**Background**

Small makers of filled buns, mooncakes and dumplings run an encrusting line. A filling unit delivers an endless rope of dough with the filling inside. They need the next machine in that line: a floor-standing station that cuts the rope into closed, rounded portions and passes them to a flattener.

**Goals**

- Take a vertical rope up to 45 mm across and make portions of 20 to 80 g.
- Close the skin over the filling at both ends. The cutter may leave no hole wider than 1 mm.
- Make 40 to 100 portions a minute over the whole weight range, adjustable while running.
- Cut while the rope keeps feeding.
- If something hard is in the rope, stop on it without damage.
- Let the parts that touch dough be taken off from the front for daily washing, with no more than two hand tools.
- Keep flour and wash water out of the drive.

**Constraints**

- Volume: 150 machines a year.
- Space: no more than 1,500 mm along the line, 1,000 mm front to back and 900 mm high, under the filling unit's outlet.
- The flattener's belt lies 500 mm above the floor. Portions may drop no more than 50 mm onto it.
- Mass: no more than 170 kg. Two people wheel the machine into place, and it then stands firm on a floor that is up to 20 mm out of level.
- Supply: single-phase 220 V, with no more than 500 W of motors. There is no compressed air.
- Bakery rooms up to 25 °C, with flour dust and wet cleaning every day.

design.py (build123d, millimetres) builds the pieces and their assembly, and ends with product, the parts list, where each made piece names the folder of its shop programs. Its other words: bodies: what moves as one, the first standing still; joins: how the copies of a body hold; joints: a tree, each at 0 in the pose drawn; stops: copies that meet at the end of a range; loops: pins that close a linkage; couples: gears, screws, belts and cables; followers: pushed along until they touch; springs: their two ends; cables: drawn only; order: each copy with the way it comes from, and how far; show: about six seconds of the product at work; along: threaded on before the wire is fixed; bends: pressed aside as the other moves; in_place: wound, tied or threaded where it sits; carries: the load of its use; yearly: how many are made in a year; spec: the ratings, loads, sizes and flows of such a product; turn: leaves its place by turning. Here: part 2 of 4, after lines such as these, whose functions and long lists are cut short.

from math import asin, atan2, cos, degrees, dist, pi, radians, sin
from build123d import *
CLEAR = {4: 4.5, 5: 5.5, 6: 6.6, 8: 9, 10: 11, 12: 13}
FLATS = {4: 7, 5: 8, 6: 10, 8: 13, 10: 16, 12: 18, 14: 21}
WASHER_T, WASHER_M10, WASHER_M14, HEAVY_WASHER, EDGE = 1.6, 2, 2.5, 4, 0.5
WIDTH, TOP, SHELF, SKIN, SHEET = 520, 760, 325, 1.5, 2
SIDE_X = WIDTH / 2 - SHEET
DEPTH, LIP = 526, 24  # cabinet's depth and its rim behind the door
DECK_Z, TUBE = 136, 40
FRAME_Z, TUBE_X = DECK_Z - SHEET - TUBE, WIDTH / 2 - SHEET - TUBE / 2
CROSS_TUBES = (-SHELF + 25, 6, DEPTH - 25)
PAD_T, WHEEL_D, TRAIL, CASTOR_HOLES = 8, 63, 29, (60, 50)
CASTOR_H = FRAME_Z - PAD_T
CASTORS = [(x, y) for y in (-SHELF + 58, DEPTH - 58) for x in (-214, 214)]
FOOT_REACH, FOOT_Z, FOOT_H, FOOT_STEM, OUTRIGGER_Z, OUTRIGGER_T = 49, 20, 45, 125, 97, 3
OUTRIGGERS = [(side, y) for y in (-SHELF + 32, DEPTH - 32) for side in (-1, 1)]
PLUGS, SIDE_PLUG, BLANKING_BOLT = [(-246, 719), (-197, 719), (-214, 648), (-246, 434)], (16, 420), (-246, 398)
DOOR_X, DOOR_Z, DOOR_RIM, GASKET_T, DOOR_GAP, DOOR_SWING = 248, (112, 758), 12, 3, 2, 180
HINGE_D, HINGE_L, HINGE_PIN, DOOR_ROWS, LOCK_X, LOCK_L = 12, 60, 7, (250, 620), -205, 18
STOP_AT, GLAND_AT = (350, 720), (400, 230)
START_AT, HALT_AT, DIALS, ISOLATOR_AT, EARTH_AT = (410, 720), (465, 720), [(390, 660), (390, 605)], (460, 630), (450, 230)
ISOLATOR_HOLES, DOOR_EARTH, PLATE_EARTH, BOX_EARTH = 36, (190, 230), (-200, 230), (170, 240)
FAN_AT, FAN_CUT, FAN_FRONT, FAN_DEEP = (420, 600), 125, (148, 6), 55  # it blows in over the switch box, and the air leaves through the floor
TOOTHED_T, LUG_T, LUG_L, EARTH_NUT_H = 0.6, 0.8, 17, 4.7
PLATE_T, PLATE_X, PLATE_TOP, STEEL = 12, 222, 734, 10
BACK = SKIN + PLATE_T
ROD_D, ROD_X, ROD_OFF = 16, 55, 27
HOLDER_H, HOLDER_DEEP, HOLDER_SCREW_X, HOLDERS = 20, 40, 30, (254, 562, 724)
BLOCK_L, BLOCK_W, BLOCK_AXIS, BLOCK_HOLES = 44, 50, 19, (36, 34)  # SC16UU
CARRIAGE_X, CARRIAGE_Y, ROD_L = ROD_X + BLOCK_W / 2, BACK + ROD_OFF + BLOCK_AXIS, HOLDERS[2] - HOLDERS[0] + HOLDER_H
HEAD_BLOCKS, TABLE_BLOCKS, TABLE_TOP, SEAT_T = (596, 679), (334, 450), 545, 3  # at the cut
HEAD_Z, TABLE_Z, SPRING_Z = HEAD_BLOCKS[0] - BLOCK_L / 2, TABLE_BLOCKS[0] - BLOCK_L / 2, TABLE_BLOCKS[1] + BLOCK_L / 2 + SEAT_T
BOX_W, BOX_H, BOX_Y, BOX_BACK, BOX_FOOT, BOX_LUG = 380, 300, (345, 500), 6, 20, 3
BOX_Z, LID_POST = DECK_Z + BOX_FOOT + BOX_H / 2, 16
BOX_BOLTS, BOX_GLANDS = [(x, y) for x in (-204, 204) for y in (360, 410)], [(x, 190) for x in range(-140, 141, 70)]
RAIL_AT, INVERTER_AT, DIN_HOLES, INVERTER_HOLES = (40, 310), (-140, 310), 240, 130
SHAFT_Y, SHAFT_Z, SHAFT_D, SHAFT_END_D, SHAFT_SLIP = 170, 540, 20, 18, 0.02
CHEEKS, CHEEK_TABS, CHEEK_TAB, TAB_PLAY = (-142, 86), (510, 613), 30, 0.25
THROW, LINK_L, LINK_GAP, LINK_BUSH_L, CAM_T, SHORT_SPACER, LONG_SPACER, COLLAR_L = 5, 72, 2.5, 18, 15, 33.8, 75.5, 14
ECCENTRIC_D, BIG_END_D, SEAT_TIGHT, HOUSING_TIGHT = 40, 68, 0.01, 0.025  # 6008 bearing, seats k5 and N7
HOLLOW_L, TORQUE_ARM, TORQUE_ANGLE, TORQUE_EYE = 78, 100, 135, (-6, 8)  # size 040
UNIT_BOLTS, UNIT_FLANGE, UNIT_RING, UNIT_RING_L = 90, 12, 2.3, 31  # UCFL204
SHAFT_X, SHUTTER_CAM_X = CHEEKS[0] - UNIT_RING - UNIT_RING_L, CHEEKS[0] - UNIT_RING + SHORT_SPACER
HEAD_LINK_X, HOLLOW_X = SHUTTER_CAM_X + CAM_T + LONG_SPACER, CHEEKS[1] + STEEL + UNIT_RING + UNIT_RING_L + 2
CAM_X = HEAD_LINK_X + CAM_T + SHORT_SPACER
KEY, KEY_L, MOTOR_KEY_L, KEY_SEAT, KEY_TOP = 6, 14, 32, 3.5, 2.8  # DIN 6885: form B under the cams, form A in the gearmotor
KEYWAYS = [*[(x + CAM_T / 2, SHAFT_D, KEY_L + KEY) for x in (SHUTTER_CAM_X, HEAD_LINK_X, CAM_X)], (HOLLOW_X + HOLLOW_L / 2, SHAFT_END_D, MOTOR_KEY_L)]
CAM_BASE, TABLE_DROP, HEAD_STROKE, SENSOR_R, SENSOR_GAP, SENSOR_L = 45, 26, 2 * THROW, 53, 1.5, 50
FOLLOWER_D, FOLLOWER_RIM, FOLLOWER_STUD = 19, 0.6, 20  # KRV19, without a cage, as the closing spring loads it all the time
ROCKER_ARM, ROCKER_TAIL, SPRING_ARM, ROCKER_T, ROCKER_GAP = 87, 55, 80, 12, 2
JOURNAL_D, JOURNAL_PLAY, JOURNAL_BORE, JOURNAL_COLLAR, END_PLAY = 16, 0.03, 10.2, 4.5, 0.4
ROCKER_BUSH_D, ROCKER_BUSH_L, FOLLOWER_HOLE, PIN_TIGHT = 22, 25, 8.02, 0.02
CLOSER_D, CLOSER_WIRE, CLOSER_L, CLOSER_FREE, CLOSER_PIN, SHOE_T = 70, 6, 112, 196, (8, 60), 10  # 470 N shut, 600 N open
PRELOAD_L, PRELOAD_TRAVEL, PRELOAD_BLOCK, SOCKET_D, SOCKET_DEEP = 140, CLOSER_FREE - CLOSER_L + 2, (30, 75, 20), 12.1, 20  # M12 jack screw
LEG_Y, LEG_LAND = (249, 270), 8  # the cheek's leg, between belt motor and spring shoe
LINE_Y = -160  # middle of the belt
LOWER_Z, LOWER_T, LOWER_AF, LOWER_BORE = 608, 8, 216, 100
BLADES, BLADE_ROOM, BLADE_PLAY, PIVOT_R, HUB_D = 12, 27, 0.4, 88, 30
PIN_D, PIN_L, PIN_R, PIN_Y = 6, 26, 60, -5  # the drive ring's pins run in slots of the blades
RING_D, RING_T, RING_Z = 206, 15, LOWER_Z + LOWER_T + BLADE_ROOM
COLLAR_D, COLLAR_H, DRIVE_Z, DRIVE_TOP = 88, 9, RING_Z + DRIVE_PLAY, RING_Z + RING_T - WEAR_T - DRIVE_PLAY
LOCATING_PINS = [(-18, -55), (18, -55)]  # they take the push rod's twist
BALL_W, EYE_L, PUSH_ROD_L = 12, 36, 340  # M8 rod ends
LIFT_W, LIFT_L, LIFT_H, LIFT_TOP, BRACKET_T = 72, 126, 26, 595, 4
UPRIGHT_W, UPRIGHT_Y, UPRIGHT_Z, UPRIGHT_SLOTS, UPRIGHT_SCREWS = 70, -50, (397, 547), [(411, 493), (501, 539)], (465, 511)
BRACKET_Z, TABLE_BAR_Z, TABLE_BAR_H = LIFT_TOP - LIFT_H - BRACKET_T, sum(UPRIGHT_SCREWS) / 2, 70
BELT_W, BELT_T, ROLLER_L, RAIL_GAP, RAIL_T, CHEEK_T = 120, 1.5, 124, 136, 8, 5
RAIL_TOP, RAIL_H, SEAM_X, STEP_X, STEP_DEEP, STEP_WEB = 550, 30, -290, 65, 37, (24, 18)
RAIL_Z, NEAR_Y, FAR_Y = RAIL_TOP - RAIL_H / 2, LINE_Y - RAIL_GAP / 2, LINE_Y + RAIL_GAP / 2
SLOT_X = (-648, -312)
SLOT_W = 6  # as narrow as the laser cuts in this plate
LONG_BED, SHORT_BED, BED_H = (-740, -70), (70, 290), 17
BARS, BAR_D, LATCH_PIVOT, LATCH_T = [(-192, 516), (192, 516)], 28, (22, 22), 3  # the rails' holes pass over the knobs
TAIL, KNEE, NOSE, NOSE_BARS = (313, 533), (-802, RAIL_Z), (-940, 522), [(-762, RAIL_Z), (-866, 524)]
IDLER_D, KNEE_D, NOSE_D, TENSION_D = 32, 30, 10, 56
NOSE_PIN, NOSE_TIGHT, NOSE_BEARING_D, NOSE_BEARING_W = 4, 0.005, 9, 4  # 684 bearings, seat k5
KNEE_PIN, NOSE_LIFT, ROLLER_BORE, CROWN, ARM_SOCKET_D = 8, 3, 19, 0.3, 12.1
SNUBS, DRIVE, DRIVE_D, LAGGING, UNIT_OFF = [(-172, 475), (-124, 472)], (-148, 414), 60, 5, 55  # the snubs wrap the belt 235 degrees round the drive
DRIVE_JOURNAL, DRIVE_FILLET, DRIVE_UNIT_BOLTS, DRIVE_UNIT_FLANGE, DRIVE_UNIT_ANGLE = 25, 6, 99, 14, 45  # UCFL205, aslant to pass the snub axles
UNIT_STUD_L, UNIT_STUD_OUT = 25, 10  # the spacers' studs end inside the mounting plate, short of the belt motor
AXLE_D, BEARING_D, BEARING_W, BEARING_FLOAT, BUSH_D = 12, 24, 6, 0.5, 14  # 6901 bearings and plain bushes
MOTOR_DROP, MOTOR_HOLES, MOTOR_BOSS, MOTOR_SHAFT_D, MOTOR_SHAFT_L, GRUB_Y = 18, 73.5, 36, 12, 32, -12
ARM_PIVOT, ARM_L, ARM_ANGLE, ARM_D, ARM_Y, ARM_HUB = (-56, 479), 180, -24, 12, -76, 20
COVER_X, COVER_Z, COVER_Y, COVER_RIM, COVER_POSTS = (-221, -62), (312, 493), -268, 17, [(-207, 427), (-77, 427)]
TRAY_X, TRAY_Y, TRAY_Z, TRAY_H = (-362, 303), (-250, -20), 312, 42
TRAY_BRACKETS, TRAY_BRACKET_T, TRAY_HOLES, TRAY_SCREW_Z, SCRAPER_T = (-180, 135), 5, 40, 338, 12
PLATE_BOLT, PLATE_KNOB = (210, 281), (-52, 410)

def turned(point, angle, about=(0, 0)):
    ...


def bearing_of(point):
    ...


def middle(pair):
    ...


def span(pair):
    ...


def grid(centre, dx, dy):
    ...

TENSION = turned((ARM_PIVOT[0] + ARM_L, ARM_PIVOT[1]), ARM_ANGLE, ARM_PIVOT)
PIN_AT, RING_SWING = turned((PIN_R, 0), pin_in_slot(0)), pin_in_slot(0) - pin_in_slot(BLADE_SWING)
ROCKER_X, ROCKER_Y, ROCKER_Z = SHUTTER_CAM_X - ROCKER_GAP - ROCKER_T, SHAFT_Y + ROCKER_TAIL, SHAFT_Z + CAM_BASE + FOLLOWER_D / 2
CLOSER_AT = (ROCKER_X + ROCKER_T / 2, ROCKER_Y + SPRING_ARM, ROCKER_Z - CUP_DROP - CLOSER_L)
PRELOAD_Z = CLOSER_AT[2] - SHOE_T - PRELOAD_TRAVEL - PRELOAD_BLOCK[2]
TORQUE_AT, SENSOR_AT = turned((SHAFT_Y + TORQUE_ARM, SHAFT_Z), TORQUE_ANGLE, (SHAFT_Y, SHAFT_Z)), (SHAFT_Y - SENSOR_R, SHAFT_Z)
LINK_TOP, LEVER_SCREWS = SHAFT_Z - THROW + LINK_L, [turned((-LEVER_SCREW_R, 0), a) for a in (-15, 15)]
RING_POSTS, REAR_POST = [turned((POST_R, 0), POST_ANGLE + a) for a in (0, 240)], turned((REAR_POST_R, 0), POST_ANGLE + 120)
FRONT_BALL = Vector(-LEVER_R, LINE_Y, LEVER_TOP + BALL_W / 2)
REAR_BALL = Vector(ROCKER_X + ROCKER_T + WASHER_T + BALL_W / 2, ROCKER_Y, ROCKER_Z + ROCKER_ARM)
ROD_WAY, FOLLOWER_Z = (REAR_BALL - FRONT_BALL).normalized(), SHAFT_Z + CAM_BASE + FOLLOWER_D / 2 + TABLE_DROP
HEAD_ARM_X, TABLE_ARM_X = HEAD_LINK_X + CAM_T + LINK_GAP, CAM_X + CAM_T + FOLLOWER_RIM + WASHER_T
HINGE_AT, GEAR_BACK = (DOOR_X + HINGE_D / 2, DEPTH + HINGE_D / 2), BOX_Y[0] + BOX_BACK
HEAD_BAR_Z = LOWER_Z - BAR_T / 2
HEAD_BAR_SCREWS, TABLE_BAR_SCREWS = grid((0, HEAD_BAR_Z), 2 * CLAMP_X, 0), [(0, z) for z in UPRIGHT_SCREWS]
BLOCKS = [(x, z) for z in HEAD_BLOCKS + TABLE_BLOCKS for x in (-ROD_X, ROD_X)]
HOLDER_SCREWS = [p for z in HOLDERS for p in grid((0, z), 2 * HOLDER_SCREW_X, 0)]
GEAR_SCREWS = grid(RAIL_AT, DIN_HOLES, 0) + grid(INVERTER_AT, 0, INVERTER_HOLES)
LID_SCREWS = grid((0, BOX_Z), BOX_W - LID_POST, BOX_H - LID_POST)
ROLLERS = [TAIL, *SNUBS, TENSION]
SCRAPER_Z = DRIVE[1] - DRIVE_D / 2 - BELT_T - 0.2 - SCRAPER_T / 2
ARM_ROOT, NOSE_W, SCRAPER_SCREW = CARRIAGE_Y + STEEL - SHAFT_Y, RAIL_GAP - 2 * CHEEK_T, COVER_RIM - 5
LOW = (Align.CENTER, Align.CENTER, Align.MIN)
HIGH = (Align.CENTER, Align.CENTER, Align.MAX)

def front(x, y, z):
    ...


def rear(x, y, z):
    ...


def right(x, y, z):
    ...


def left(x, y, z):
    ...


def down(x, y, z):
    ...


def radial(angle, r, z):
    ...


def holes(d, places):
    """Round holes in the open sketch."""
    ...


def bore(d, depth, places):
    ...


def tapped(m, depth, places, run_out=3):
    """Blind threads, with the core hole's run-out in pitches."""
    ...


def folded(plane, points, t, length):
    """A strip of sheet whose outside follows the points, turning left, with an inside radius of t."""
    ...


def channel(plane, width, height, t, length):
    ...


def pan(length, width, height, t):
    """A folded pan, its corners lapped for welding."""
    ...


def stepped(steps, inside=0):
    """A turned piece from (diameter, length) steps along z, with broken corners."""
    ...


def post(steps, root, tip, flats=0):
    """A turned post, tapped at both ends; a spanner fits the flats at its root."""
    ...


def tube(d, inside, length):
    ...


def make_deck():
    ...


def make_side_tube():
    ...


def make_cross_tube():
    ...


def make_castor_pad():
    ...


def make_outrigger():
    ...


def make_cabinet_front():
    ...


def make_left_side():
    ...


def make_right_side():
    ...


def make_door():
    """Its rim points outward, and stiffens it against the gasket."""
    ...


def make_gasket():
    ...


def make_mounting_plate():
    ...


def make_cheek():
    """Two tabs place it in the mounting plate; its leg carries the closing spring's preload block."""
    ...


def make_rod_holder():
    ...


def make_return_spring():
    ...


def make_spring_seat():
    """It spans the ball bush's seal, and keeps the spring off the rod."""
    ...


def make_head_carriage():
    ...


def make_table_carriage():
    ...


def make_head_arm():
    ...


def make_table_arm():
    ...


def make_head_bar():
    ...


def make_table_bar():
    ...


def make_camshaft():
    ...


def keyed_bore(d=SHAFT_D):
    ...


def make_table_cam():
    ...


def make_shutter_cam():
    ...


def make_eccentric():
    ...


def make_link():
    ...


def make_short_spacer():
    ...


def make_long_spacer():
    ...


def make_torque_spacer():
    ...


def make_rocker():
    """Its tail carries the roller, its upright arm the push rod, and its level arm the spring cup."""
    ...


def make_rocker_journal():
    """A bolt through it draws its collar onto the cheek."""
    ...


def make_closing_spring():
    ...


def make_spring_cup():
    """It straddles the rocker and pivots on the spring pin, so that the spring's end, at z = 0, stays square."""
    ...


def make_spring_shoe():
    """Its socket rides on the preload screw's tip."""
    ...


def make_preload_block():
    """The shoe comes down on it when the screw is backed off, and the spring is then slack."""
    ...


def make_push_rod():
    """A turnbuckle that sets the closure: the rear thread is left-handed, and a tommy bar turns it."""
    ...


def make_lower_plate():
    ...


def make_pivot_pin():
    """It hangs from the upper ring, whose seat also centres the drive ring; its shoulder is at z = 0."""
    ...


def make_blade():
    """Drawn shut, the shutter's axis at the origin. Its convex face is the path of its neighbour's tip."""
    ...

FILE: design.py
def make_extension():
    with BuildPart() as rail:
        with BuildSketch():
            with Locations((KNEE[0], 0)):
                Rectangle(SEAM_X - KNEE[0], RAIL_H, align=(Align.MIN, Align.CENTER))
                Circle(RAIL_H / 2)
            holes(KNEE_PIN + 0.1, [(KNEE[0], 0)])
            with Locations((NOSE_BARS[0][0], 0)):
                SlotOverall(6 + 2 * NOSE_LIFT, 7, rotation=90, mode=Mode.SUBTRACT)
            with Locations((middle(SLOT_X), 0)):
                SlotOverall(span(SLOT_X), SLOT_W, mode=Mode.SUBTRACT)
        extrude(amount=RAIL_T)
    return rail.part

def make_long_bed():
    return channel(Plane.YZ, RAIL_GAP, BED_H, SHEET, span(LONG_BED))


def make_short_bed():
    return channel(Plane.YZ, RAIL_GAP, BED_H, SHEET, span(SHORT_BED))


def make_cantilever_bar():
    return post([(35, -FAR_Y - RAIL_T), (BAR_D, RAIL_GAP + 2 * RAIL_T - 0.5)], (10, 20), (6, 20), flats=30)


def make_latch():
    with BuildPart() as latch:
        with BuildSketch() as hook:
            Polygon((-11, -12), (-6, -17), (20, -17), (31, 4), (31, 30), (4, 30), (4, 12), (-11, 12), align=None)  # the cut corner swings past a snub's knob
            fillet(hook.vertices(), 5)
            holes(6.3, [LATCH_PIVOT])
            SlotArc(Edge.make_three_point_arc(*[turned((0, 0), -a, LATCH_PIVOT) for a in (0, 20, 40)]), CLEAR[6], mode=Mode.SUBTRACT)
        extrude(amount=LATCH_T)
    return latch.part


def make_nose_cheek():
    """The knee bar's axis is the origin."""
    def local(p):
        return p[0] - KNEE[0], p[1] - KNEE[1]
    x, z = local(NOSE)
    with BuildPart() as cheek:
        with BuildSketch() as side:
            Polygon((x - 16, z - 2.5), (x, z - 6.5), (-86, -25), (-20, -14), (54, -12), (54, 12), (0, 15), (x, z + 6.5), (x - 16, z + 1.5), align=None)
            fillet(side.vertices().filter_by(lambda v: v.X > x), 8)
            holes(6.2, [(0, 0)])
            holes(CLEAR[6], map(local, NOSE_BARS))
            holes(NOSE_BEARING_D + SHAFT_SLIP, [(x, z)])
        extrude(amount=CHEEK_T)
    return cheek.part


def make_knee_bar():
    return post([(KNEE_D, NOSE_W)], (6, 14), (6, 14))


def make_nose_bar():
    return post([(14, NOSE_W)], (6, 17), (6, 17))


def make_nose_roller():
    end = [(NOSE_PIN + NOSE_TIGHT, CHEEK_T), (6, 1)]
    return stepped([*end, (NOSE_D, NOSE_W - 2.4), *end[::-1]])


def roller(d, tight):
    """Crowned, so that the belt keeps to the middle; the seats are deeper than the bearings, so that it can grow."""
    end = [(ROLLER_BORE / 2, 0), (d / 2 - CROWN - EDGE, 0), (d / 2 - CROWN, EDGE), (d / 2, ROLLER_L / 4)]
    with BuildPart() as shell:
        with BuildSketch(Plane.XZ):
            Polygon(*end, *[(r, ROLLER_L - z) for r, z in end[::-1]], align=None)
        revolve(axis=Axis.Z)
        bore(BEARING_D - tight, BEARING_W + BEARING_FLOAT, [down(0, 0, 0), (0, 0, ROLLER_L)])
    return shell.part


def make_idler():
    return roller(IDLER_D, 0.09)


def make_tension_roller():
    return roller(TENSION_D, SEAT_TIGHT)


def make_roller_spacer():
    return tube(15, AXLE_D + 0.2, (RAIL_GAP - ROLLER_L) / 2)


def make_distance_tube():
    return tube(15, AXLE_D + 0.2, ROLLER_L - 2 * BEARING_W)


def make_tail_axle():
    return post([(AXLE_D - SHAFT_SLIP, RAIL_GAP)], (6, 14), (6, 14))


def make_snub_axle():
    return post([(20, -FAR_Y), (AXLE_D - SHAFT_SLIP, RAIL_GAP - 0.5)], (8, 18), (6, 20), flats=17)


def make_drive_roller():
    """It overhangs its bearing, so the journal runs into the drum with a wide fillet."""
    shoulder = -LINE_Y - ROLLER_L / 2
    with BuildPart() as drum:
        add(stepped([(DRIVE_JOURNAL - SHAFT_SLIP, shoulder), (DRIVE_D - 2 * LAGGING, ROLLER_L)]))
        fillet(drum.edges().filter_by(GeomType.CIRCLE).sort_by_distance((0, 0, shoulder))[0], DRIVE_FILLET)
        bore(MOTOR_SHAFT_D + SHAFT_SLIP, MOTOR_SHAFT_L - BACK + 4, [down(0, 0, 0)])
        bore(4, DRIVE_JOURNAL / 2, [right(DRIVE_JOURNAL / 2, 0, -GRUB_Y)])
    return drum.part

def make_lagging():
    return tube(DRIVE_D, DRIVE_D - 2 * LAGGING, ROLLER_L)


def make_bearing_spacer():
    """It screws onto a stud in the mounting plate; the bearing's bolt ends in a blind thread."""
    return post([(25, UNIT_OFF)], (10, UNIT_STUD_L - UNIT_STUD_OUT + 3), (14, 17), flats=22)

def make_arm_post():
    return post([(20, -ARM_Y - ARM_HUB / 2 - 1), (AXLE_D - 0.04, ARM_HUB + 2.2)], (8, 18), (6, 14), flats=17)


def make_arm_hub():
    with BuildPart() as hub:
        with Locations((10, 0)):
            Box(40, ARM_HUB, ARM_HUB)
        Hole(BUSH_D / 2)
        bore(ARM_SOCKET_D, 8, [right(30, 0, 0)])
    return hub.part


def make_arm_rod():
    with BuildPart() as rod:
        Cylinder(ARM_D / 2, ARM_L - 22 - 2, align=LOW)
    return rod.part


def make_tension_axle():
    """The arm's rod meets it at z = 0."""
    with BuildPart() as axle:
        with Locations((0, 0, -10)):
            add(stepped([(20, ARM_Y - FAR_Y + 10), (AXLE_D - SHAFT_SLIP, RAIL_GAP - 0.5), (10, 12.5)]))
        bore(ARM_SOCKET_D, 8, [left(-10, 0, 0)])
    return axle.part


def make_cover():
    with BuildPart() as cover:
        add(channel(Plane.XZ, span(COVER_X), COVER_RIM, SHEET, span(COVER_Z)))
        with Locations(*[(middle(COVER_X) - x, z - middle(COVER_Z)) for x, z in COVER_POSTS]):
            Hole(CLEAR[5] / 2)
        with BuildSketch(left(-span(COVER_X) / 2, SCRAPER_Z - middle(COVER_Z), SCRAPER_SCREW)):
            SlotOverall(9, CLEAR[5])  # sets the scraper to the belt
        extrude(amount=-SHEET, mode=Mode.SUBTRACT)
    return cover.part


def make_cover_post():
    return post([(14, -COVER_Y - SHEET)], (6, 20), (5, 16), flats=12)


def make_scraper():
    """Its root lies in the cover's corner."""
    edge, near, far = DRIVE[0] - COVER_X[1] + SHEET, LINE_Y - ROLLER_L / 2 - COVER_Y - SHEET, LINE_Y + ROLLER_L / 2 - COVER_Y - SHEET
    with BuildPart() as scraper:
        with BuildSketch() as plan:
            Polygon((0, 0), (0, near), (edge + 25, far), (edge, far), (edge, near), (-40, 0), align=None)
            fillet(plan.vertices(), 3)
        extrude(amount=SCRAPER_T / 2, both=True)
        tapped(5, 16, [right(0, SCRAPER_SCREW - SHEET, 0)])
    return scraper.part


def make_tray():
    return pan(span(TRAY_X), span(TRAY_Y), TRAY_H, SKIN)


def make_tray_bracket():
    with BuildPart() as bracket:
        add(folded(Plane.YZ, [(-200, -TRAY_BRACKET_T), (0, -TRAY_BRACKET_T), (0, 40)], TRAY_BRACKET_T, 80))
        bore(CLEAR[6], TRAY_BRACKET_T, [rear(x, 0, z) for x, z in grid((0, TRAY_SCREW_Z - TRAY_Z), TRAY_HOLES, 0)])
    return bracket.part


# Bought parts, by their outer and mounting sizes
def make_belt():
    knuckle = 2 * SHEET
    wheels = [(TAIL, IDLER_D / 2), *[((k * (LIFT_W / 2 - knuckle), LIFT_TOP - knuckle), knuckle) for k in (1, -1)], (KNEE, KNEE_D / 2), (NOSE, NOSE_D / 2),
              (SNUBS[0], -IDLER_D / 2 - BELT_T), (DRIVE, DRIVE_D / 2), (SNUBS[1], -IDLER_D / 2 - BELT_T), (TENSION, TENSION_D / 2)]
    runs = list(zip(wheels, wheels[1:] + wheels[:1]))
    ways = [bearing_of((b[0] - a[0], b[1] - a[1])) + degrees(asin((ra - rb) / dist(a, b))) for (a, ra), (b, rb) in runs]
    with BuildPart() as belt:
        with BuildSketch():
            for out, mode in ((BELT_T, Mode.ADD), (0, Mode.SUBTRACT)):
                with BuildLine():
                    for ((a, ra), (b, rb)), into, away in zip(runs, ways[-1:] + ways, ways):
                        wrap = (away - into) % 360 - (360 if ra < 0 else 0)
                        arc = [turned((a[0], a[1] - ra - out), into + k * wrap, a) for k in (0, 0.5, 1)]
                        ThreePointArc(*arc)
                        Line(arc[-1], turned((b[0], b[1] - rb - out), away, b))
                make_face(mode=mode)
        extrude(amount=BELT_W / 2, both=True)
    return belt.part


def hexagon(flats, height):
    with BuildPart() as piece:
        Cylinder(0.6 * flats, height, align=LOW)
        chamfer(piece.edges().filter_by(GeomType.CIRCLE), min(0.11 * flats, 0.4 * height))
        with BuildSketch():
            RegularPolygon(flats / 2, 6, major_radius=False)
        extrude(amount=height, mode=Mode.INTERSECT)
    return piece.part


def socket(m, top, flats):
    with BuildPart() as key:
        with BuildSketch(Plane.XY.offset(top)):
            RegularPolygon(flats / 2, 6, major_radius=False)
        extrude(amount=-0.4 * m)
    return key.part


def shank(m, length):
    return Pos(0, 0, -length) * stepped([(m, length + 1)])


def make_cap_screw(m, length):
    with BuildPart() as screw:
        add([shank(m, length), stepped([({4: 7, 5: 8.5}.get(m, FLATS[m]), m)])])
        add(socket(m, m, m - 1 if m < 8 else m - 2), mode=Mode.SUBTRACT)
    return screw.part


def make_button_screw(m, length):
    with BuildPart() as screw:
        Cylinder({5: 4.75, 6: 5.25}[m], 0.55 * m, align=LOW)
        fillet(screw.edges().sort_by(Axis.Z)[-1], 0.45 * m)
        add(shank(m, length))
        add(socket(0.8 * m, 0.55 * m, m - 2), mode=Mode.SUBTRACT)
    return screw.part


def make_bolt(m, length):
    with BuildPart() as bolt:
        add([shank(m, length), hexagon(FLATS[m], {5: 3.5, 6: 4, 8: 5.3, 10: 6.4, 12: 7.5, 14: 8.8}[m])])
    return bolt.part


def make_set_screw(m, length):
    with BuildPart() as screw:
        add(make_stud(m, length))
        add(socket(m, 0, m / 2), mode=Mode.SUBTRACT)
    return screw.part


def make_stud(m, length):
    with BuildPart() as stud:
        with Locations((0, 0, -length)):
            add(stepped([(m, length)]))
    return stud.part


def make_shoulder_screw(m, length, d, shoulder):
    with BuildPart() as screw:
        add(cylinders(-length, [(m, length), (d, shoulder), (FLATS[d], 0.7 * d)]))
        add(socket(d, shoulder + 0.7 * d, d / 2), mode=Mode.SUBTRACT)
    return screw.part


def make_nut(m, height):
    with BuildPart() as nut:
        add(hexagon(FLATS[m], height))
        Hole(m / 2)
    return nut.part


def make_dome_nut(m):
    with BuildPart() as nut:
        Cylinder(0.475 * FLATS[m], 2 * m, align=LOW)
        fillet(nut.edges().sort_by(Axis.Z)[-1], 0.45 * FLATS[m])
        add(hexagon(FLATS[m], 0.8 * m))
        bore(m, 1.2 * m, [down(0, 0, 0)])
    return nut.part


def cylinders(bottom, steps, inside=0):
    with BuildPart() as piece:
        for d, length in steps:
            with Locations((0, 0, bottom)):
                Cylinder(d / 2, length, align=LOW)
            bottom += length
        if inside:
            Hole(inside / 2)
    return piece.part


def make_bush(inside, d, length, flange):
    return cylinders(1 - length, [(d, length - 1), (flange, 1)], inside)


def make_key():
    """Square-ended, so that it bears over its whole length in a narrow cam."""
    with BuildPart() as key:
        Box(KEY, KEY_L, KEY, align=LOW)
    return key.part


def make_gearmotor_key():
    with BuildPart() as key:
        with BuildSketch():
            SlotOverall(MOTOR_KEY_L, KEY, rotation=90)
        extrude(amount=KEY)
    return key.part


def make_grooved_pin(length):
    with BuildPart() as pin:
        add(stepped([(PIN_D, length)]))
        with PolarLocations(PIN_D / 2, 3):
            Box(1, 0.5, length / 2, align=LOW, mode=Mode.SUBTRACT)
    return pin.part


def make_knob(stud):
    with BuildPart() as knob:
        add(cylinders(7, [(27, 12)]))
        Cone(9, 13.5, 7, align=LOW)
        fillet(knob.edges().sort_by(Axis.Z)[-1], 7)
        with Locations((0, 0, 7)):
            with PolarLocations(15.5, 7):
                Cylinder(3, 12, align=LOW, mode=Mode.SUBTRACT)
        add(shank(6, stud))
    return knob.part


def make_clamp_lever():
    with BuildPart() as lever:
        add(cylinders(0, [(14, 8), (19, 17)]))
        fillet(lever.edges().sort_by(Axis.Z)[-1], 6)
        with BuildSketch(Plane.XZ) as grip:
            Polygon((0, 6), (0, 18), (-20, 12), (-45, 17), (-45, 9), (-20, 3), align=None)
            fillet(grip.vertices().filter_by(lambda v: v.X < -1), 3)
        extrude(amount=5, both=True)
        add(shank(8, 70))
    return lever.part


def make_plug(d, head):
    with BuildPart() as plug:
        add(cylinders(-SKIN, [(d - 0.1, SKIN), (head, 1.5)]))
        with Locations((0, 0, -SKIN)):
            Cone(d / 2 - 0.5, d / 2 + 0.35, 5, align=HIGH)
        bore(d - 1.8, 7, [(0, 0, 0)])
        with PolarLocations(0, 2, 0, 180):
            Box(head, 1, 7, align=HIGH, mode=Mode.SUBTRACT)
    return plug.part


def make_castor_plate():
    with BuildPart() as plate:
        with BuildSketch():
            RectangleRounded(77, 67, 6)
            holes(CLEAR[6], grid((0, 0), *CASTOR_HOLES))
        extrude(amount=-2.5)
        add(cylinders(-13.7, [(16, 2), (10, 3.2), (44, 6)]))  # ball race and king pin
    return plate.part


def make_castor_fork():
    axle, crown = (-TRAIL, WHEEL_D / 2 - CASTOR_H), -8.6
    with BuildPart() as fork:
        with BuildSketch(Plane.XZ) as side:
            Polygon((24, crown), (-54, crown), (-54, -19), (-40, -24), (-TRAIL - 10, axle[1] - 9), (-TRAIL + 10, axle[1] - 9), (24, -22), align=None)
            fillet(side.vertices().filter_by(lambda v: v.Y < -20), 7)
        extrude(amount=17.5, both=True)
        with Locations((0, 0, crown - 3)):
            Box(200, 30, CASTOR_H, align=HIGH, mode=Mode.SUBTRACT)
        add(cylinders(crown - 3, [(46, 3)]))
        Hole(5.05)
        with Locations(front(axle[0], 0, axle[1])):
            Cylinder(4, 35)
            with Locations((0, 0, 20), (0, 0, -20)):
                Cylinder(7, 5)
        with Locations(Pos(-56, 0, -22) * Rot(0, -55, 0)):
            Box(20, 32, 6)  # brake pedal
    return fork.part


def make_castor_wheel():
    with BuildPart() as wheel:
        Cylinder(WHEEL_D / 2, 25)
        fillet(wheel.edges().filter_by(GeomType.CIRCLE), 6)
        bore(WHEEL_D - 22, 4, [(0, 0, 12.5), down(0, 0, -12.5)])
        Cylinder(9, 29.6)
        Hole(4.05)
    return wheel.part


def make_foot_stem():
    with BuildPart() as stem:
        add([cylinders(-FOOT_H + 20, [(14, FOOT_H - 30)]), Pos(0, 0, -10) * hexagon(17, 10), Rot(180, 0, 0) * shank(12, FOOT_STEM)])
    return stem.part


def make_foot_pad():
    with BuildPart() as pad:
        with BuildSketch(Plane.XZ) as half:
            Polygon((0, 0), (35, 0), (35, 8), (15, 24), (13, 30), (7, 30), (7, 20), (0, 20), align=None)
            fillet(half.vertices().filter_by(lambda v: v.X > 10 and v.Y > 0), 3)
        revolve(axis=Axis.Z)
    return pad.part


def make_unit_housing():
    with BuildPart() as housing:
        with BuildSketch() as oval:
            Polygon((0, -UNIT_BOLTS / 2 - 22), (36, 0), (0, UNIT_BOLTS / 2 + 22), (-36, 0), align=None)
            fillet(oval.vertices().filter_by(lambda v: abs(v.X) < 1), 10)
            fillet(oval.vertices().filter_by(lambda v: abs(v.X) > 30), 30)
            holes(12, grid((0, 0), 0, UNIT_BOLTS))
        extrude(amount=UNIT_FLANGE)
        Cylinder(28, 25.5, align=LOW)
        Hole(14.15)
    return housing.part


def make_unit_ring():
    return cylinders(UNIT_RING, [(28.2, UNIT_RING_L)], SHAFT_D)


def make_drive_unit_housing():
    with BuildPart() as housing:
        with BuildSketch():
            Circle(34)
            with GridLocations(0, DRIVE_UNIT_BOLTS, 1, 2):
                Circle(15.5)
            make_hull()
            holes(16, grid((0, 0), 0, DRIVE_UNIT_BOLTS))
        extrude(amount=DRIVE_UNIT_FLANGE)
        Cylinder(32, 27, align=LOW)
        Hole(16.9)
    return housing.part


def make_drive_unit_ring():
    return cylinders(1.7, [(33.7, 34.1)], DRIVE_JOURNAL)


def make_ball_bush():
    with BuildPart() as block:
        with BuildSketch():
            half = [(BLOCK_W / 2, 0), (BLOCK_W / 2, -32.5), (12.5, -32.5), (10, -38.5)]
            Polygon(*[(-x, y) for x, y in half], *half[::-1], align=None)
            holes(ROD_D + 0.04, [(0, -BLOCK_AXIS)])
        extrude(amount=BLOCK_L / 2, both=True)
        bore(5, 12, [rear(x, 0, z) for x, z in grid((0, 0), *BLOCK_HOLES)])
    return block.part


def make_follower():
    return cylinders(-FOLLOWER_STUD, [(8, FOLLOWER_STUD), (15, FOLLOWER_RIM), (FOLLOWER_D, 11), (15, FOLLOWER_RIM)])


def make_rod_end():
    """The ball's bore lies along z, the shank along x."""
    with BuildPart() as eye:
        Cylinder(11, 9)
        with Locations(right(0, 0, 0)):
            add([cylinders(9.5, [(9, 3), (12, EYE_L - 13.5)]), Pos(0, 0, EYE_L - 5) * hexagon(14, 5)])
        bore(8, 16, [right(EYE_L, 0, 0)])
        Sphere(7.97, mode=Mode.SUBTRACT)
    return eye.part


def make_rod_end_ball():
    with BuildPart() as ball:
        Sphere(7.94)
        Cylinder(8, BALL_W, mode=Mode.INTERSECT)
        Hole(4)
    return ball.part


def make_worm_motor():
    """Size 040 gearbox with a torque arm, and an IEC 71 motor hanging from it; z = 0 is the hollow shaft's end."""
    eye, centre = turned((TORQUE_ARM, 0), TORQUE_ANGLE), HOLLOW_L / 2
    with BuildPart() as unit:
        with BuildSketch(Plane.XY.offset(-1)):
            Circle(43)
            SlotArc(Edge.make_line((0, 0), eye), 32)
        extrude(amount=4)
        with Locations(eye):
            add(cylinders(TORQUE_EYE[0], [(24, span(TORQUE_EYE))]))
            Hole(5.2)
        with Locations((10, 0, centre)):
            Box(120, 100, 72)
        with Locations(front(40, 0, centre)):
            add(cylinders(0, [(56, 62), (105, 14), (126, 150), (136, 65)]))
        with Locations((40 + 75, -130, centre)):
            Box(50, 80, 80)
        Hole(15.05)
    return unit.part


def make_set_collar():
    with BuildPart() as collar:
        add(tube(32, SHAFT_D, COLLAR_L))
        bore(6, 16, [right(16, 0, COLLAR_L / 2)])
    return collar.part


def make_lever_pin():
    """Its two balls lock under the lever until the button in its head is pressed."""
    with BuildPart() as pin:
        add(cylinders(-31, [(7.96, 31), (14, 16)]))
        fillet(pin.edges().sort_by(Axis.Z)[-1], 6)
        with Locations((-3.1, 0, -26), (3.1, 0, -26)):
            Sphere(1.5)
    return pin.part


def make_hollow_shaft():
    with BuildPart() as shaft:
        Cylinder(15, HOLLOW_L, align=LOW)
        add(keyed_bore(SHAFT_END_D), mode=Mode.SUBTRACT)
    return shaft.part


def make_belt_motor():
    """90 mm frame; the shaft's axis is z, and the body lies behind z = 0."""
    with BuildPart() as unit:
        with BuildSketch():
            with Locations((0, -MOTOR_DROP)):
                RectangleRounded(90, 90, 6)
            holes(CLEAR[6], grid((0, -MOTOR_DROP), MOTOR_HOLES, MOTOR_HOLES))
        extrude(amount=-70)
        with Locations((0, -MOTOR_DROP)):
            add(cylinders(-200, [(86, 130)]))
        Cylinder(MOTOR_BOSS / 2, 4, align=LOW)
        bore(MOTOR_SHAFT_D + 0.1, 34, [(0, 0, 4)])
    return unit.part


def make_motor_shaft():
    with BuildPart() as shaft:
        add(cylinders(-30, [(MOTOR_SHAFT_D, 30 + MOTOR_SHAFT_L)]))
        with Locations((MOTOR_SHAFT_D / 2 - 1, 0, 8)):
            Box(2, MOTOR_SHAFT_D, MOTOR_SHAFT_L, align=(Align.MIN, Align.CENTER, Align.MIN), mode=Mode.SUBTRACT)
    return shaft.part


def make_button_body():
    with BuildPart() as body:
        add(cylinders(-13, [(22, 13), (29.5, 11)]))
        bore(18.2, 6, [(0, 0, 11)])
    return body.part


def make_button_block():
    with BuildPart() as block:
        with Locations((0, 0, -SKIN)):
            Cylinder(14.5, 12, align=HIGH)
        with Locations((0, 0, -30)):
            Box(38, 29, 34)
        bore(22, 13, [(0, 0, 0)])
    return block.part


def make_stop_head():
    with BuildPart() as head:
        add(cylinders(10, [(18, 12), (30, 17)]))
        fillet(head.edges().sort_by(Axis.Z)[-1], 5)
    return head.part


def make_isolator_front():
    with BuildPart() as plate:
        with BuildSketch():
            RectangleRounded(48, 48, 3)
            holes(CLEAR[4], grid((0, 0), ISOLATOR_HOLES, ISOLATOR_HOLES))
        extrude(amount=5)
        Hole(3.05)
    return plate.part


def make_isolator_handle():
    with BuildPart() as handle:
        add(cylinders(-15, [(6, 20.2), (29, 5)]))
        with Locations((0, 0, 10)):
            Box(9, 26, 14, align=LOW)
    return handle.part


def make_isolator_body():
    with BuildPart() as body:
        Box(43, 43, 30, align=HIGH)
        bore(4, 12, grid((0, 0), ISOLATOR_HOLES, ISOLATOR_HOLES))
        bore(6.1, 15 - SKIN, [(0, 0)])
    return body.part


def make_lock_tongue():
    """The door's outside is z = 0; the cranked tongue bears behind the cabinet's rim, and its bevels draw the door in."""
    grip, reach = -SHEET - DOOR_GAP - SKIN, 42
    with BuildPart() as tongue:
        add(cylinders(-LOCK_L, [(11.9, LOCK_L + 4)]))
        with BuildSketch(Plane.XZ):
            Polygon((-9, -LOCK_L), (-9, -LOCK_L - 3), (22, -LOCK_L - 3), (22, grip - 3), (reach, grip - 3), (reach, grip), (19, grip), (19, -LOCK_L), align=None)
        extrude(amount=9, both=True)
        chamfer(tongue.faces().filter_by(Axis.Z).sort_by(Axis.X)[-2:].sort_by(Axis.Z)[-1].edges().filter_by(Axis.X), 2.5)
    return tongue.part


def make_switch_box():
    low = DECK_Z + BOX_FOOT
    with BuildPart() as box:
        with Locations((0, BOX_Y[0], low)):
            Box(BOX_W, span(BOX_Y) - SHEET, BOX_H, align=(Align.CENTER, Align.MIN, Align.MIN))
        with Locations((0, GEAR_BACK, low + SKIN)):
            Box(BOX_W - 2 * SKIN, span(BOX_Y), BOX_H - 2 * SKIN, align=(Align.CENTER, Align.MIN, Align.MIN), mode=Mode.SUBTRACT)
        for side in (-1, 1):
            with Locations((side * (BOX_W / 2 - 1), BOX_Y[0], DECK_Z)):
                Box(2, span(BOX_Y) - SHEET, BOX_FOOT, align=(Align.CENTER, Align.MIN, Align.MIN))
                with Locations((side * 12, 0)):
                    Box(26, span(BOX_Y) - SHEET, BOX_LUG, align=(Align.CENTER, Align.MIN, Align.MIN))
        with Locations(*[rear(x, BOX_Y[1] - SHEET, z) for x, z in LID_SCREWS]):
            Box(LID_POST, LID_POST, LID_POST, align=HIGH)
            Cylinder(2.5, 12, align=HIGH, mode=Mode.SUBTRACT)
        bore(CLEAR[6], BOX_LUG, [(x, y, DECK_Z + BOX_LUG) for x, y in BOX_BOLTS])
        for d, places in ((16, BOX_GLANDS), (5, [BOX_EARTH]), (4, GEAR_SCREWS)):
            bore(d, BOX_BACK, [front(x, BOX_Y[0], z) for x, z in places])
    return box.part


def make_box_lid():
    with BuildPart() as lid:
        Box(BOX_W, BOX_H, SHEET, align=HIGH)
        bore(CLEAR[5], SHEET, [(x, z - BOX_Z) for x, z in LID_SCREWS])
    return lid.part


def make_din_rail():
    """EN 60715, 35 x 7.5."""
    with BuildPart() as rail:
        with BuildSketch(Plane.YZ):
            half = [(13.5, 0), (13.5, 6.5), (17.5, 6.5), (17.5, 7.5), (12.5, 7.5), (12.5, 1)]
            Polygon(*half, *[(-y, z) for y, z in half[::-1]], align=None)
        extrude(amount=DIN_HOLES / 2 + 8, both=True)
        bore(CLEAR[4], 1, [(x, y, 1) for x, y in grid((0, 0), DIN_HOLES, 0)])
    return rail.part


def make_rail_unit(width):
    with BuildPart() as unit:
        with Locations((0, 0, 4)):
            Box(width, 80, 68, align=LOW)
        Box(width, 34, 7.5, align=LOW, mode=Mode.SUBTRACT)
        with Locations((0, 0, 7)):
            Box(width, 35.2, 1, mode=Mode.SUBTRACT)
    return unit.part


def make_inverter():
    with BuildPart() as unit:
        with BuildSketch():
            RectangleRounded(72, INVERTER_HOLES + 14, 3)
            holes(CLEAR[4], grid((0, 0), 0, INVERTER_HOLES))
        extrude(amount=4)
        Box(72, INVERTER_HOLES - 16, 120, align=LOW)
    return unit.part

def make_filter_fan():
    """Its front lies on z = 0; mat and rotor are between two staggered grilles, and four tongues snap behind the sheet."""
    (front_w, front_t), body, wall_t, tongue = FAN_FRONT, FAN_CUT - 1, 2, 20
    with BuildPart() as fan:
        Box(front_w, front_w, front_t, align=LOW)
        Box(body, body, FAN_DEEP, align=HIGH)
        chamfer(fan.faces().sort_by(Axis.Z)[0].edges(), 1)
        Box(body - 2 * wall_t, body - 2 * wall_t, FAN_DEEP - wall_t, align=HIGH, mode=Mode.SUBTRACT)
        for slots, side in ((11, LOW), (10, HIGH)):
            with GridLocations(0, 10, 1, slots):
                Box(110, 4.5, FAN_DEEP, align=side, mode=Mode.SUBTRACT)
        for angle in range(0, 360, 90):
            with BuildSketch(radial(angle, body / 2, 0)):
                Rectangle(tongue + 2, tongue, align=HIGH[1:])
                with Locations((0, -SKIN)):
                    Rectangle(tongue, tongue, align=HIGH[1:], mode=Mode.SUBTRACT)
            extrude(amount=-wall_t, mode=Mode.SUBTRACT)
            with BuildSketch(Plane.XZ.rotated((0, 0, angle))):
                Polygon((body / 2, -SKIN), (body / 2, -8), (FAN_CUT / 2 + 0.8, -SKIN), align=None)
            extrude(amount=tongue / 2, both=True)
    return fan.part


def make_gland(m, length, cable):
    with BuildPart() as gland:
        add(cylinders(-length, [(m, length), (m + 2, 26)]))
        fillet(gland.edges().sort_by(Axis.Z)[-1], 5)
        add(hexagon(m + 4, 14))
        Hole(cable / 2)
    return gland.part


def make_panel_nut(m, flats, height):
    with BuildPart() as nut:
        add(hexagon(flats, height))
        Hole(m / 2)
    return nut.part

def make_lug():
    with BuildPart() as lug:
        Cylinder(4.75, LUG_T, align=LOW)
        Box(LUG_L, 3, LUG_T, align=(Align.MIN, Align.CENTER, Align.MIN))
        with Locations(right(LUG_L, 0, 2.2)):
            Cylinder(2.1, 9, align=HIGH)
        Hole(2.65)
    return lug.part


def make_mains_plug():
    with BuildPart() as plug:
        add(cylinders(0, [(14, 20), (37, 35)]))
        with Locations((-9.5, 0, 55), (9.5, 0, 55)):
            Cylinder(2.4, 19, align=LOW)
    return plug.part


if __name__ == "__main__":
    head = Pos(0, LINE_Y, 0)
    blades = [head * Rot(0, 0, 360 / BLADES * k) for k in range(BLADES)]
    rear_post, *ring_posts = (head * Pos(*p, LOWER_Z) for p in (REAR_POST, *RING_POSTS))
    rim_z = RING_Z + RING_T / 2
    outriggers = [Pos(side * WIDTH / 2, y, OUTRIGGER_Z) * Rot(0, 0, 90 - 90 * side) for side, y in OUTRIGGERS]
    feet = [p * Pos(FOOT_REACH, 0, FOOT_Z - OUTRIGGER_Z) for p in outriggers]
    castors = [Pos(x, y, CASTOR_H) for x, y in CASTORS]
    rocker, follower = right(ROCKER_X, ROCKER_Y, ROCKER_Z), right(TABLE_ARM_X, SHAFT_Y, FOLLOWER_Z)
    link, roller_stud = right(HEAD_LINK_X, SHAFT_Y, SHAFT_Z - THROW), rocker * Pos(-ROCKER_TAIL, 0, ROCKER_T)
    journal, collar = right(CHEEKS[0] + STEEL, ROCKER_Y, ROCKER_Z), right(CAM_X + CAM_T, SHAFT_Y, SHAFT_Z)
    keys = [right(x, SHAFT_Y, SHAFT_Z) * radial(0, d / 2 - KEY_SEAT, 0) for x, d, _ in KEYWAYS]
    rod = Location(Plane((FRONT_BALL + REAR_BALL) / 2, z_dir=ROD_WAY))
    eyes = [Location(Plane(FRONT_BALL, ROD_WAY, ROD_WAY.cross(Vector(-1, 0, 0)))), Location(Plane(REAR_BALL, -ROD_WAY, ROD_WAY.cross(Vector(0, 0, -1))))]
    arm = front(ARM_PIVOT[0], ARM_Y, ARM_PIVOT[1]) * Rot(0, 0, ARM_ANGLE)
    rollers = [front(x, LINE_Y + ROLLER_L / 2, z) for x, z in ROLLERS]
    bearings = [p * Pos(0, 0, z) for p in rollers for z in (0, ROLLER_L - BEARING_W)]
    nose_bearings = [rear(NOSE[0], FAR_Y - CHEEK_T, NOSE[1]), front(NOSE[0], NEAR_Y + CHEEK_T, NOSE[1])]
    units = [left(CHEEKS[0], SHAFT_Y, SHAFT_Z), right(CHEEKS[1] + STEEL, SHAFT_Y, SHAFT_Z)]
    drive_unit = front(DRIVE[0], -UNIT_OFF, DRIVE[1]) * Rot(0, 0, DRIVE_UNIT_ANGLE)
    unit_bolts = [unit * Pos(*p, UNIT_FLANGE) for unit in units for p in grid((0, 0), 0, UNIT_BOLTS)]
    stop, start, halt, isolator, *dials = (left(-SIDE_X, *at) for at in (STOP_AT, START_AT, HALT_AT, ISOLATOR_AT, *DIALS))
    near_face, far_face, door_face = NEAR_Y - RAIL_T, FAR_Y + RAIL_T, DEPTH + DOOR_GAP + SHEET
    locks = [rear(LOCK_X, door_face, z) for z in DOOR_ROWS]
    shaft_ends = [left(SHAFT_X, SHAFT_Y, SHAFT_Z), right(HOLLOW_X + HOLLOW_L, SHAFT_Y, SHAFT_Z)]
    earths = [left(SIDE_X - SKIN, *EARTH_AT), front(DOOR_EARTH[0], DEPTH + DOOR_GAP, DOOR_EARTH[1]), rear(PLATE_EARTH[0], BACK, PLATE_EARTH[1]), rear(BOX_EARTH[0], GEAR_BACK, BOX_EARTH[1])]
    on_lug, second_lugs = Pos(0, 0, TOOTHED_T + LUG_T), earths[0] * Pos(0, 0, TOOTHED_T + LUG_T + EARTH_NUT_H)

    def each(piece, places):
        return [place * piece for place in places]

    def wall(way, y, places):
        return [way(x, y, z) for x, z in places]

    assembly = Compound(children=[
        down(0, (DEPTH - SHELF) / 2, DECK_Z) * Rot(0, 0, 90) * make_deck(),  # Deck-1
        *each(make_side_tube(), [front(x, middle(CROSS_TUBES[::2]), FRAME_Z + TUBE / 2) for x in (-TUBE_X, TUBE_X)]),  # Side tube
        *each(make_cross_tube(), [right(0, y, FRAME_Z + TUBE / 2) for y in CROSS_TUBES]),  # Cross tube
        *each(make_castor_pad(), castors),  # Castor pad
        *each(make_outrigger(), outriggers),  # Outrigger
        *each(make_nut(12, 10.8), [p * Pos(FOOT_REACH, 0, OUTRIGGER_T) for p in outriggers]),  # Weld nut
        *each(make_foot_stem(), [p * Pos(0, 0, FOOT_H) for p in feet]),  # Foot stem
        *each(make_foot_pad(), feet),  # Foot pad
        *each(make_castor_plate(), castors),  # Castor plate
        *each(make_castor_fork(), castors),  # Castor fork
        *each(make_castor_wheel(), [front(x - TRAIL, y, WHEEL_D / 2) for x, y in CASTORS]),  # Castor wheel
        *each(make_bolt(6, 10), [down(*p, CASTOR_H - 2.5) for c in CASTORS for p in grid(c, *CASTOR_HOLES)]),  # Castor bolt, thread lock
        Location() * make_cabinet_front(),  # Cabinet front-1
        right(-SIDE_X, 0, 0) * make_left_side(),  # Left side-1
        right(SIDE_X, 0, 0) * make_right_side(),  # Right side-1
        rear(0, DEPTH + DOOR_GAP - GASKET_T, 0) * make_gasket(),  # Gasket-1
        rear(0, DEPTH + DOOR_GAP, middle(DOOR_Z)) * make_door(),  # Door-1
        *each(tube(HINGE_D, HINGE_PIN + 0.1, HINGE_L / 2), [Pos(*HINGE_AT, z + k) for k in (-HINGE_L / 2, 0) for z in DOOR_ROWS]),  # Hinge leaf
        *each(cylinders(-HINGE_L / 2, [(HINGE_PIN, HINGE_L), (HINGE_D - 2, 3)]), [Pos(*HINGE_AT, z) for z in DOOR_ROWS]),  # Hinge pin
        *each(cylinders(-LOCK_L, [(22, LOCK_L), (28, 5)], 12), locks),  # Door lock
        *each(make_panel_nut(22, 27, 5), [p * down(0, 0, -SHEET) for p in locks]),  # Door lock nut
        *each(make_lock_tongue(), locks),  # Door lock tongue
        *each(make_plug(6, 8.5), wall(front, 0, PLUGS[:2])),  # Small plug
        *each(make_plug(10, 13), [*wall(front, 0, PLUGS[2:]), right(SIDE_X, *SIDE_PLUG)]),  # Large plug
        front(BLANKING_BOLT[0], 0, BLANKING_BOLT[1]) * make_bolt(6, 10),  # Blanking bolt, thread lock-1
        rear(BLANKING_BOLT[0], SKIN, BLANKING_BOLT[1]) * make_nut(6, 5.2),  # Blanking nut-1
        front(0, BACK, 0) * make_mounting_plate(),  # Mounting plate-1
        *each(make_cheek(), [right(x, 0, 0) for x in CHEEKS]),  # Cheek
        front(PLATE_BOLT[0], 0, PLATE_BOLT[1]) * make_bolt(8, 12),  # Plate bolt, thread lock-1
        *each(make_rod_holder(), [Pos(0, BACK, z) for z in HOLDERS]),  # Rod holder
        *each(make_cap_screw(8, 50), wall(rear, BACK + HOLDER_DEEP, HOLDER_SCREWS)),  # Holder screw
        *each(make_set_screw(6, 16), [way(k * (ROD_X + ROD_D / 2 + 16), BACK + ROD_OFF, z) for way, k in ((left, -1), (right, 1)) for z in HOLDERS]),  # Rod set screw, thread lock
        *each(stepped([(ROD_D, ROD_L)]), [Pos(x, BACK + ROD_OFF, HOLDERS[0] - HOLDER_H / 2) for x in (-ROD_X, ROD_X)]),  # Guide rod
        *each(make_spring_seat(), [Pos(x, BACK + ROD_OFF, SPRING_Z - SEAT_T) for x in (-ROD_X, ROD_X)]),  # Spring seat
        *each(make_return_spring(), [Pos(x, BACK + ROD_OFF, SPRING_Z) for x in (-ROD_X, ROD_X)]),  # Return spring
        *each(make_ball_bush(), wall(Pos, CARRIAGE_Y, BLOCKS)),  # Ball bush
        *each(make_cap_screw(5, 20), wall(rear, CARRIAGE_Y + STEEL, [p for b in BLOCKS for p in grid(b, *BLOCK_HOLES)])),  # Bush screw, thread lock
        rear(0, CARRIAGE_Y, HEAD_Z) * make_head_carriage(),  # Head carriage-1
        rear(0, CARRIAGE_Y, TABLE_Z) * make_table_carriage(),  # Table carriage-1
        right(HEAD_ARM_X, SHAFT_Y, LINK_TOP) * make_head_arm(),  # Head arm-1
        follower * make_table_arm(),  # Table arm-1
        *each(make_follower(), [follower * down(0, 0, -WASHER_T), roller_stud * Pos(0, 0, WASHER_T)]),  # Cam follower
        follower * Pos(0, 0, STEEL) * make_nut(8, 6.8),  # Follower nut, thread lock-1
        roller_stud * down(0, 0, -ROCKER_T) * make_nut(8, 4),  # Rocker nut, thread lock-1
        Pos(0, CARRIAGE_Y, HEAD_BAR_Z) * make_head_bar(),  # Head bar-1
        Pos(0, CARRIAGE_Y, TABLE_BAR_Z) * make_table_bar(),  # Table bar-1
        *each(make_cap_screw(8, 25), wall(rear, CARRIAGE_Y + STEEL, HEAD_BAR_SCREWS + TABLE_BAR_SCREWS)),  # Bar screw, thread lock
        right(SHAFT_X, SHAFT_Y, SHAFT_Z) * make_camshaft(),  # Camshaft-1
        *each(make_key(), keys[:3]),  # Key
        keys[3] * make_gearmotor_key(),  # Gearmotor key-1
        right(HEAD_LINK_X, SHAFT_Y, SHAFT_Z) * make_eccentric(),  # Eccentric-1
        link * tube(50, ECCENTRIC_D, CAM_T),  # Big end inner ring-1
        link * tube(BIG_END_D, 50.1, CAM_T),  # Big end outer ring-1
        link * make_link(),  # Link-1
        link * Pos(0, LINK_L, (CAM_T - LINK_BUSH_L) / 2) * tube(BUSH_D, AXLE_D + 0.06, LINK_BUSH_L),  # Link bush-1
        left(HEAD_ARM_X, SHAFT_Y, LINK_TOP) * make_shoulder_screw(10, 16, AXLE_D, CAM_T + 2 * LINK_GAP),  # Link pin, thread lock-1
        right(HEAD_ARM_X + STEEL, SHAFT_Y, LINK_TOP) * make_nut(10, 5),  # Pin nut-1
        right(SHUTTER_CAM_X, SHAFT_Y, SHAFT_Z) * make_shutter_cam(),  # Shutter cam-1
        right(CAM_X, SHAFT_Y, SHAFT_Z) * make_table_cam(),  # Table cam-1
        *each(make_short_spacer(), [right(x, SHAFT_Y, SHAFT_Z) for x in (CHEEKS[0] - UNIT_RING, HEAD_LINK_X + CAM_T)]),  # Short spacer
        right(SHUTTER_CAM_X + CAM_T, SHAFT_Y, SHAFT_Z) * make_long_spacer(),  # Long spacer-1
        collar * make_set_collar(),  # Set collar-1
        collar * right(SHAFT_D / 2 + 8, 0, COLLAR_L / 2) * make_set_screw(6, 8),  # Collar screw, thread lock-1
        right(HOLLOW_X, SHAFT_Y, SHAFT_Z) * make_worm_motor(),  # Worm gearmotor-1
        right(HOLLOW_X, SHAFT_Y, SHAFT_Z) * make_hollow_shaft(),  # Gearmotor hollow shaft-1
        right(CHEEKS[1] + STEEL, *TORQUE_AT) * make_torque_spacer(),  # Torque spacer-1
        right(HOLLOW_X + TORQUE_EYE[1], *TORQUE_AT) * make_bolt(10, 55),  # Gearbox bolt, thread lock-1
        *each(tube(23, 8.4, HEAVY_WASHER), shaft_ends),  # Shaft washer
        *each(make_cap_screw(8, 20), [p * Pos(0, 0, HEAVY_WASHER) for p in shaft_ends]),  # Shaft screw, thread lock
        *each(make_unit_housing(), units),  # Bearing unit
        *each(make_unit_ring(), units),  # Bearing unit ring
        *each(tube(20, 10.5, WASHER_M10), unit_bolts),  # Bearing washer
        *each(make_bolt(10, 25), [p * Pos(0, 0, WASHER_M10) for p in unit_bolts]),  # Camshaft bearing bolt
        rocker * make_rocker(),  # Rocker-1
        journal * make_rocker_journal(),  # Rocker journal-1
        journal * Pos(0, 0, JOURNAL_COLLAR) * tube(ROCKER_BUSH_D, JOURNAL_D, ROCKER_BUSH_L),  # Rocker bush-1
        journal * Pos(0, 0, JOURNAL_COLLAR + ROCKER_BUSH_L + END_PLAY) * tube(28, 10.5, HEAVY_WASHER),  # Rocker washer-1
        journal * Pos(0, 0, JOURNAL_COLLAR + ROCKER_BUSH_L + END_PLAY + HEAVY_WASHER) * make_bolt(10, 45),  # Journal bolt, thread lock-1
        rocker * Pos(SPRING_ARM, 0, (ROCKER_T - CLOSER_PIN[1]) / 2) * stepped([CLOSER_PIN]),  # Spring pin-1
        Pos(CLOSER_AT) * make_closing_spring(),  # Closing spring-1
        Pos(CLOSER_AT) * Pos(0, 0, CLOSER_L) * make_spring_cup(),  # Spring cup-1
        Pos(CLOSER_AT) * Pos(0, 0, -SHOE_T) * make_spring_shoe(),  # Spring shoe-1
        Pos(CHEEKS[0] + STEEL, LEG_Y[0], PRELOAD_Z) * make_preload_block(),  # Preload block-1
        Pos(CLOSER_AT) * down(0, 0, SOCKET_DEEP - SHOE_T - PRELOAD_L) * make_bolt(12, PRELOAD_L),  # Preload screw-1
        down(*CLOSER_AT[:2], PRELOAD_Z) * make_nut(12, 6),  # Preload lock nut-1
        right(SHUTTER_CAM_X - SENSOR_GAP, *SENSOR_AT) * make_stud(8, SENSOR_L),  # Shutter sensor-1

        *each(make_panel_nut(8, 13, 4), [left(CHEEKS[0], *SENSOR_AT), right(CHEEKS[0] + STEEL, *SENSOR_AT)]),  # Sensor nut
        *each(make_bush(AXLE_D, BUSH_D, 9, 20), [arm * down(0, 0, -ARM_HUB / 2), arm * Pos(0, 0, ARM_HUB / 2)]),  # Pivot bush
        *each(tube(18, 6.4, WASHER_T), [arm * Pos(0, 0, ARM_HUB / 2 + 1.2), *wall(front, NEAR_Y, SNUBS)]),  # End washer
        arm * Pos(0, 0, ARM_HUB / 2 + 1.2 + WASHER_T) * make_button_screw(6, 12),  # End screw, thread lock-1
        rod * Pos(0, 0, -PUSH_ROD_L / 2) * make_push_rod(),  # Push rod-1
        eyes[0] * make_rod_end(),  # Rod end-1
        Pos(FRONT_BALL) * make_rod_end_ball(),  # Rod end ball-1
        eyes[0] * right(EYE_L, 0, 0) * make_nut(8, 4),  # Lock nut-1
        eyes[1] * make_rod_end(),  # Left-hand rod end-1
        right(*REAR_BALL) * make_rod_end_ball(),  # Left-hand rod end ball-1
        eyes[1] * right(EYE_L, 0, 0) * make_nut(8, 4),  # Left-hand lock nut-1

        *each(tube(16, 8.4, WASHER_T), [follower * Pos(0, 0, -WASHER_T), roller_stud, rocker * Pos(0, ROCKER_ARM, ROCKER_T), *wall(front, UPRIGHT_Y - RAIL_T, TABLE_BAR_SCREWS)]),  # Washer
        right(*REAR_BALL) * Pos(0, 0, BALL_W / 2) * make_cap_screw(8, 25),  # Rocker pin, thread lock-1
        Pos(FRONT_BALL) * Pos(0, 0, BALL_W / 2) * make_lever_pin(),  # Lever pin-1
        head * Pos(0, 0, LOWER_Z) * make_lower_plate(),  # Lower plate-1
        *each(make_grooved_pin(2 * LOWER_T), [down(*p, LOWER_Z + LOWER_T) for p in LOCATING_PINS]),  # Locating pin
        *each(make_pivot_pin(), [p * down(PIVOT_R, 0, RING_Z) for p in blades]),  # Pivot pin
        *each(make_blade(), [p * Pos(0, 0, LOWER_Z + LOWER_T) for p in blades]),  # Blade
        *each(make_grooved_pin(PIN_L), [p * down(*PIN_AT, DRIVE_TOP) for p in blades]),  # Drive pin
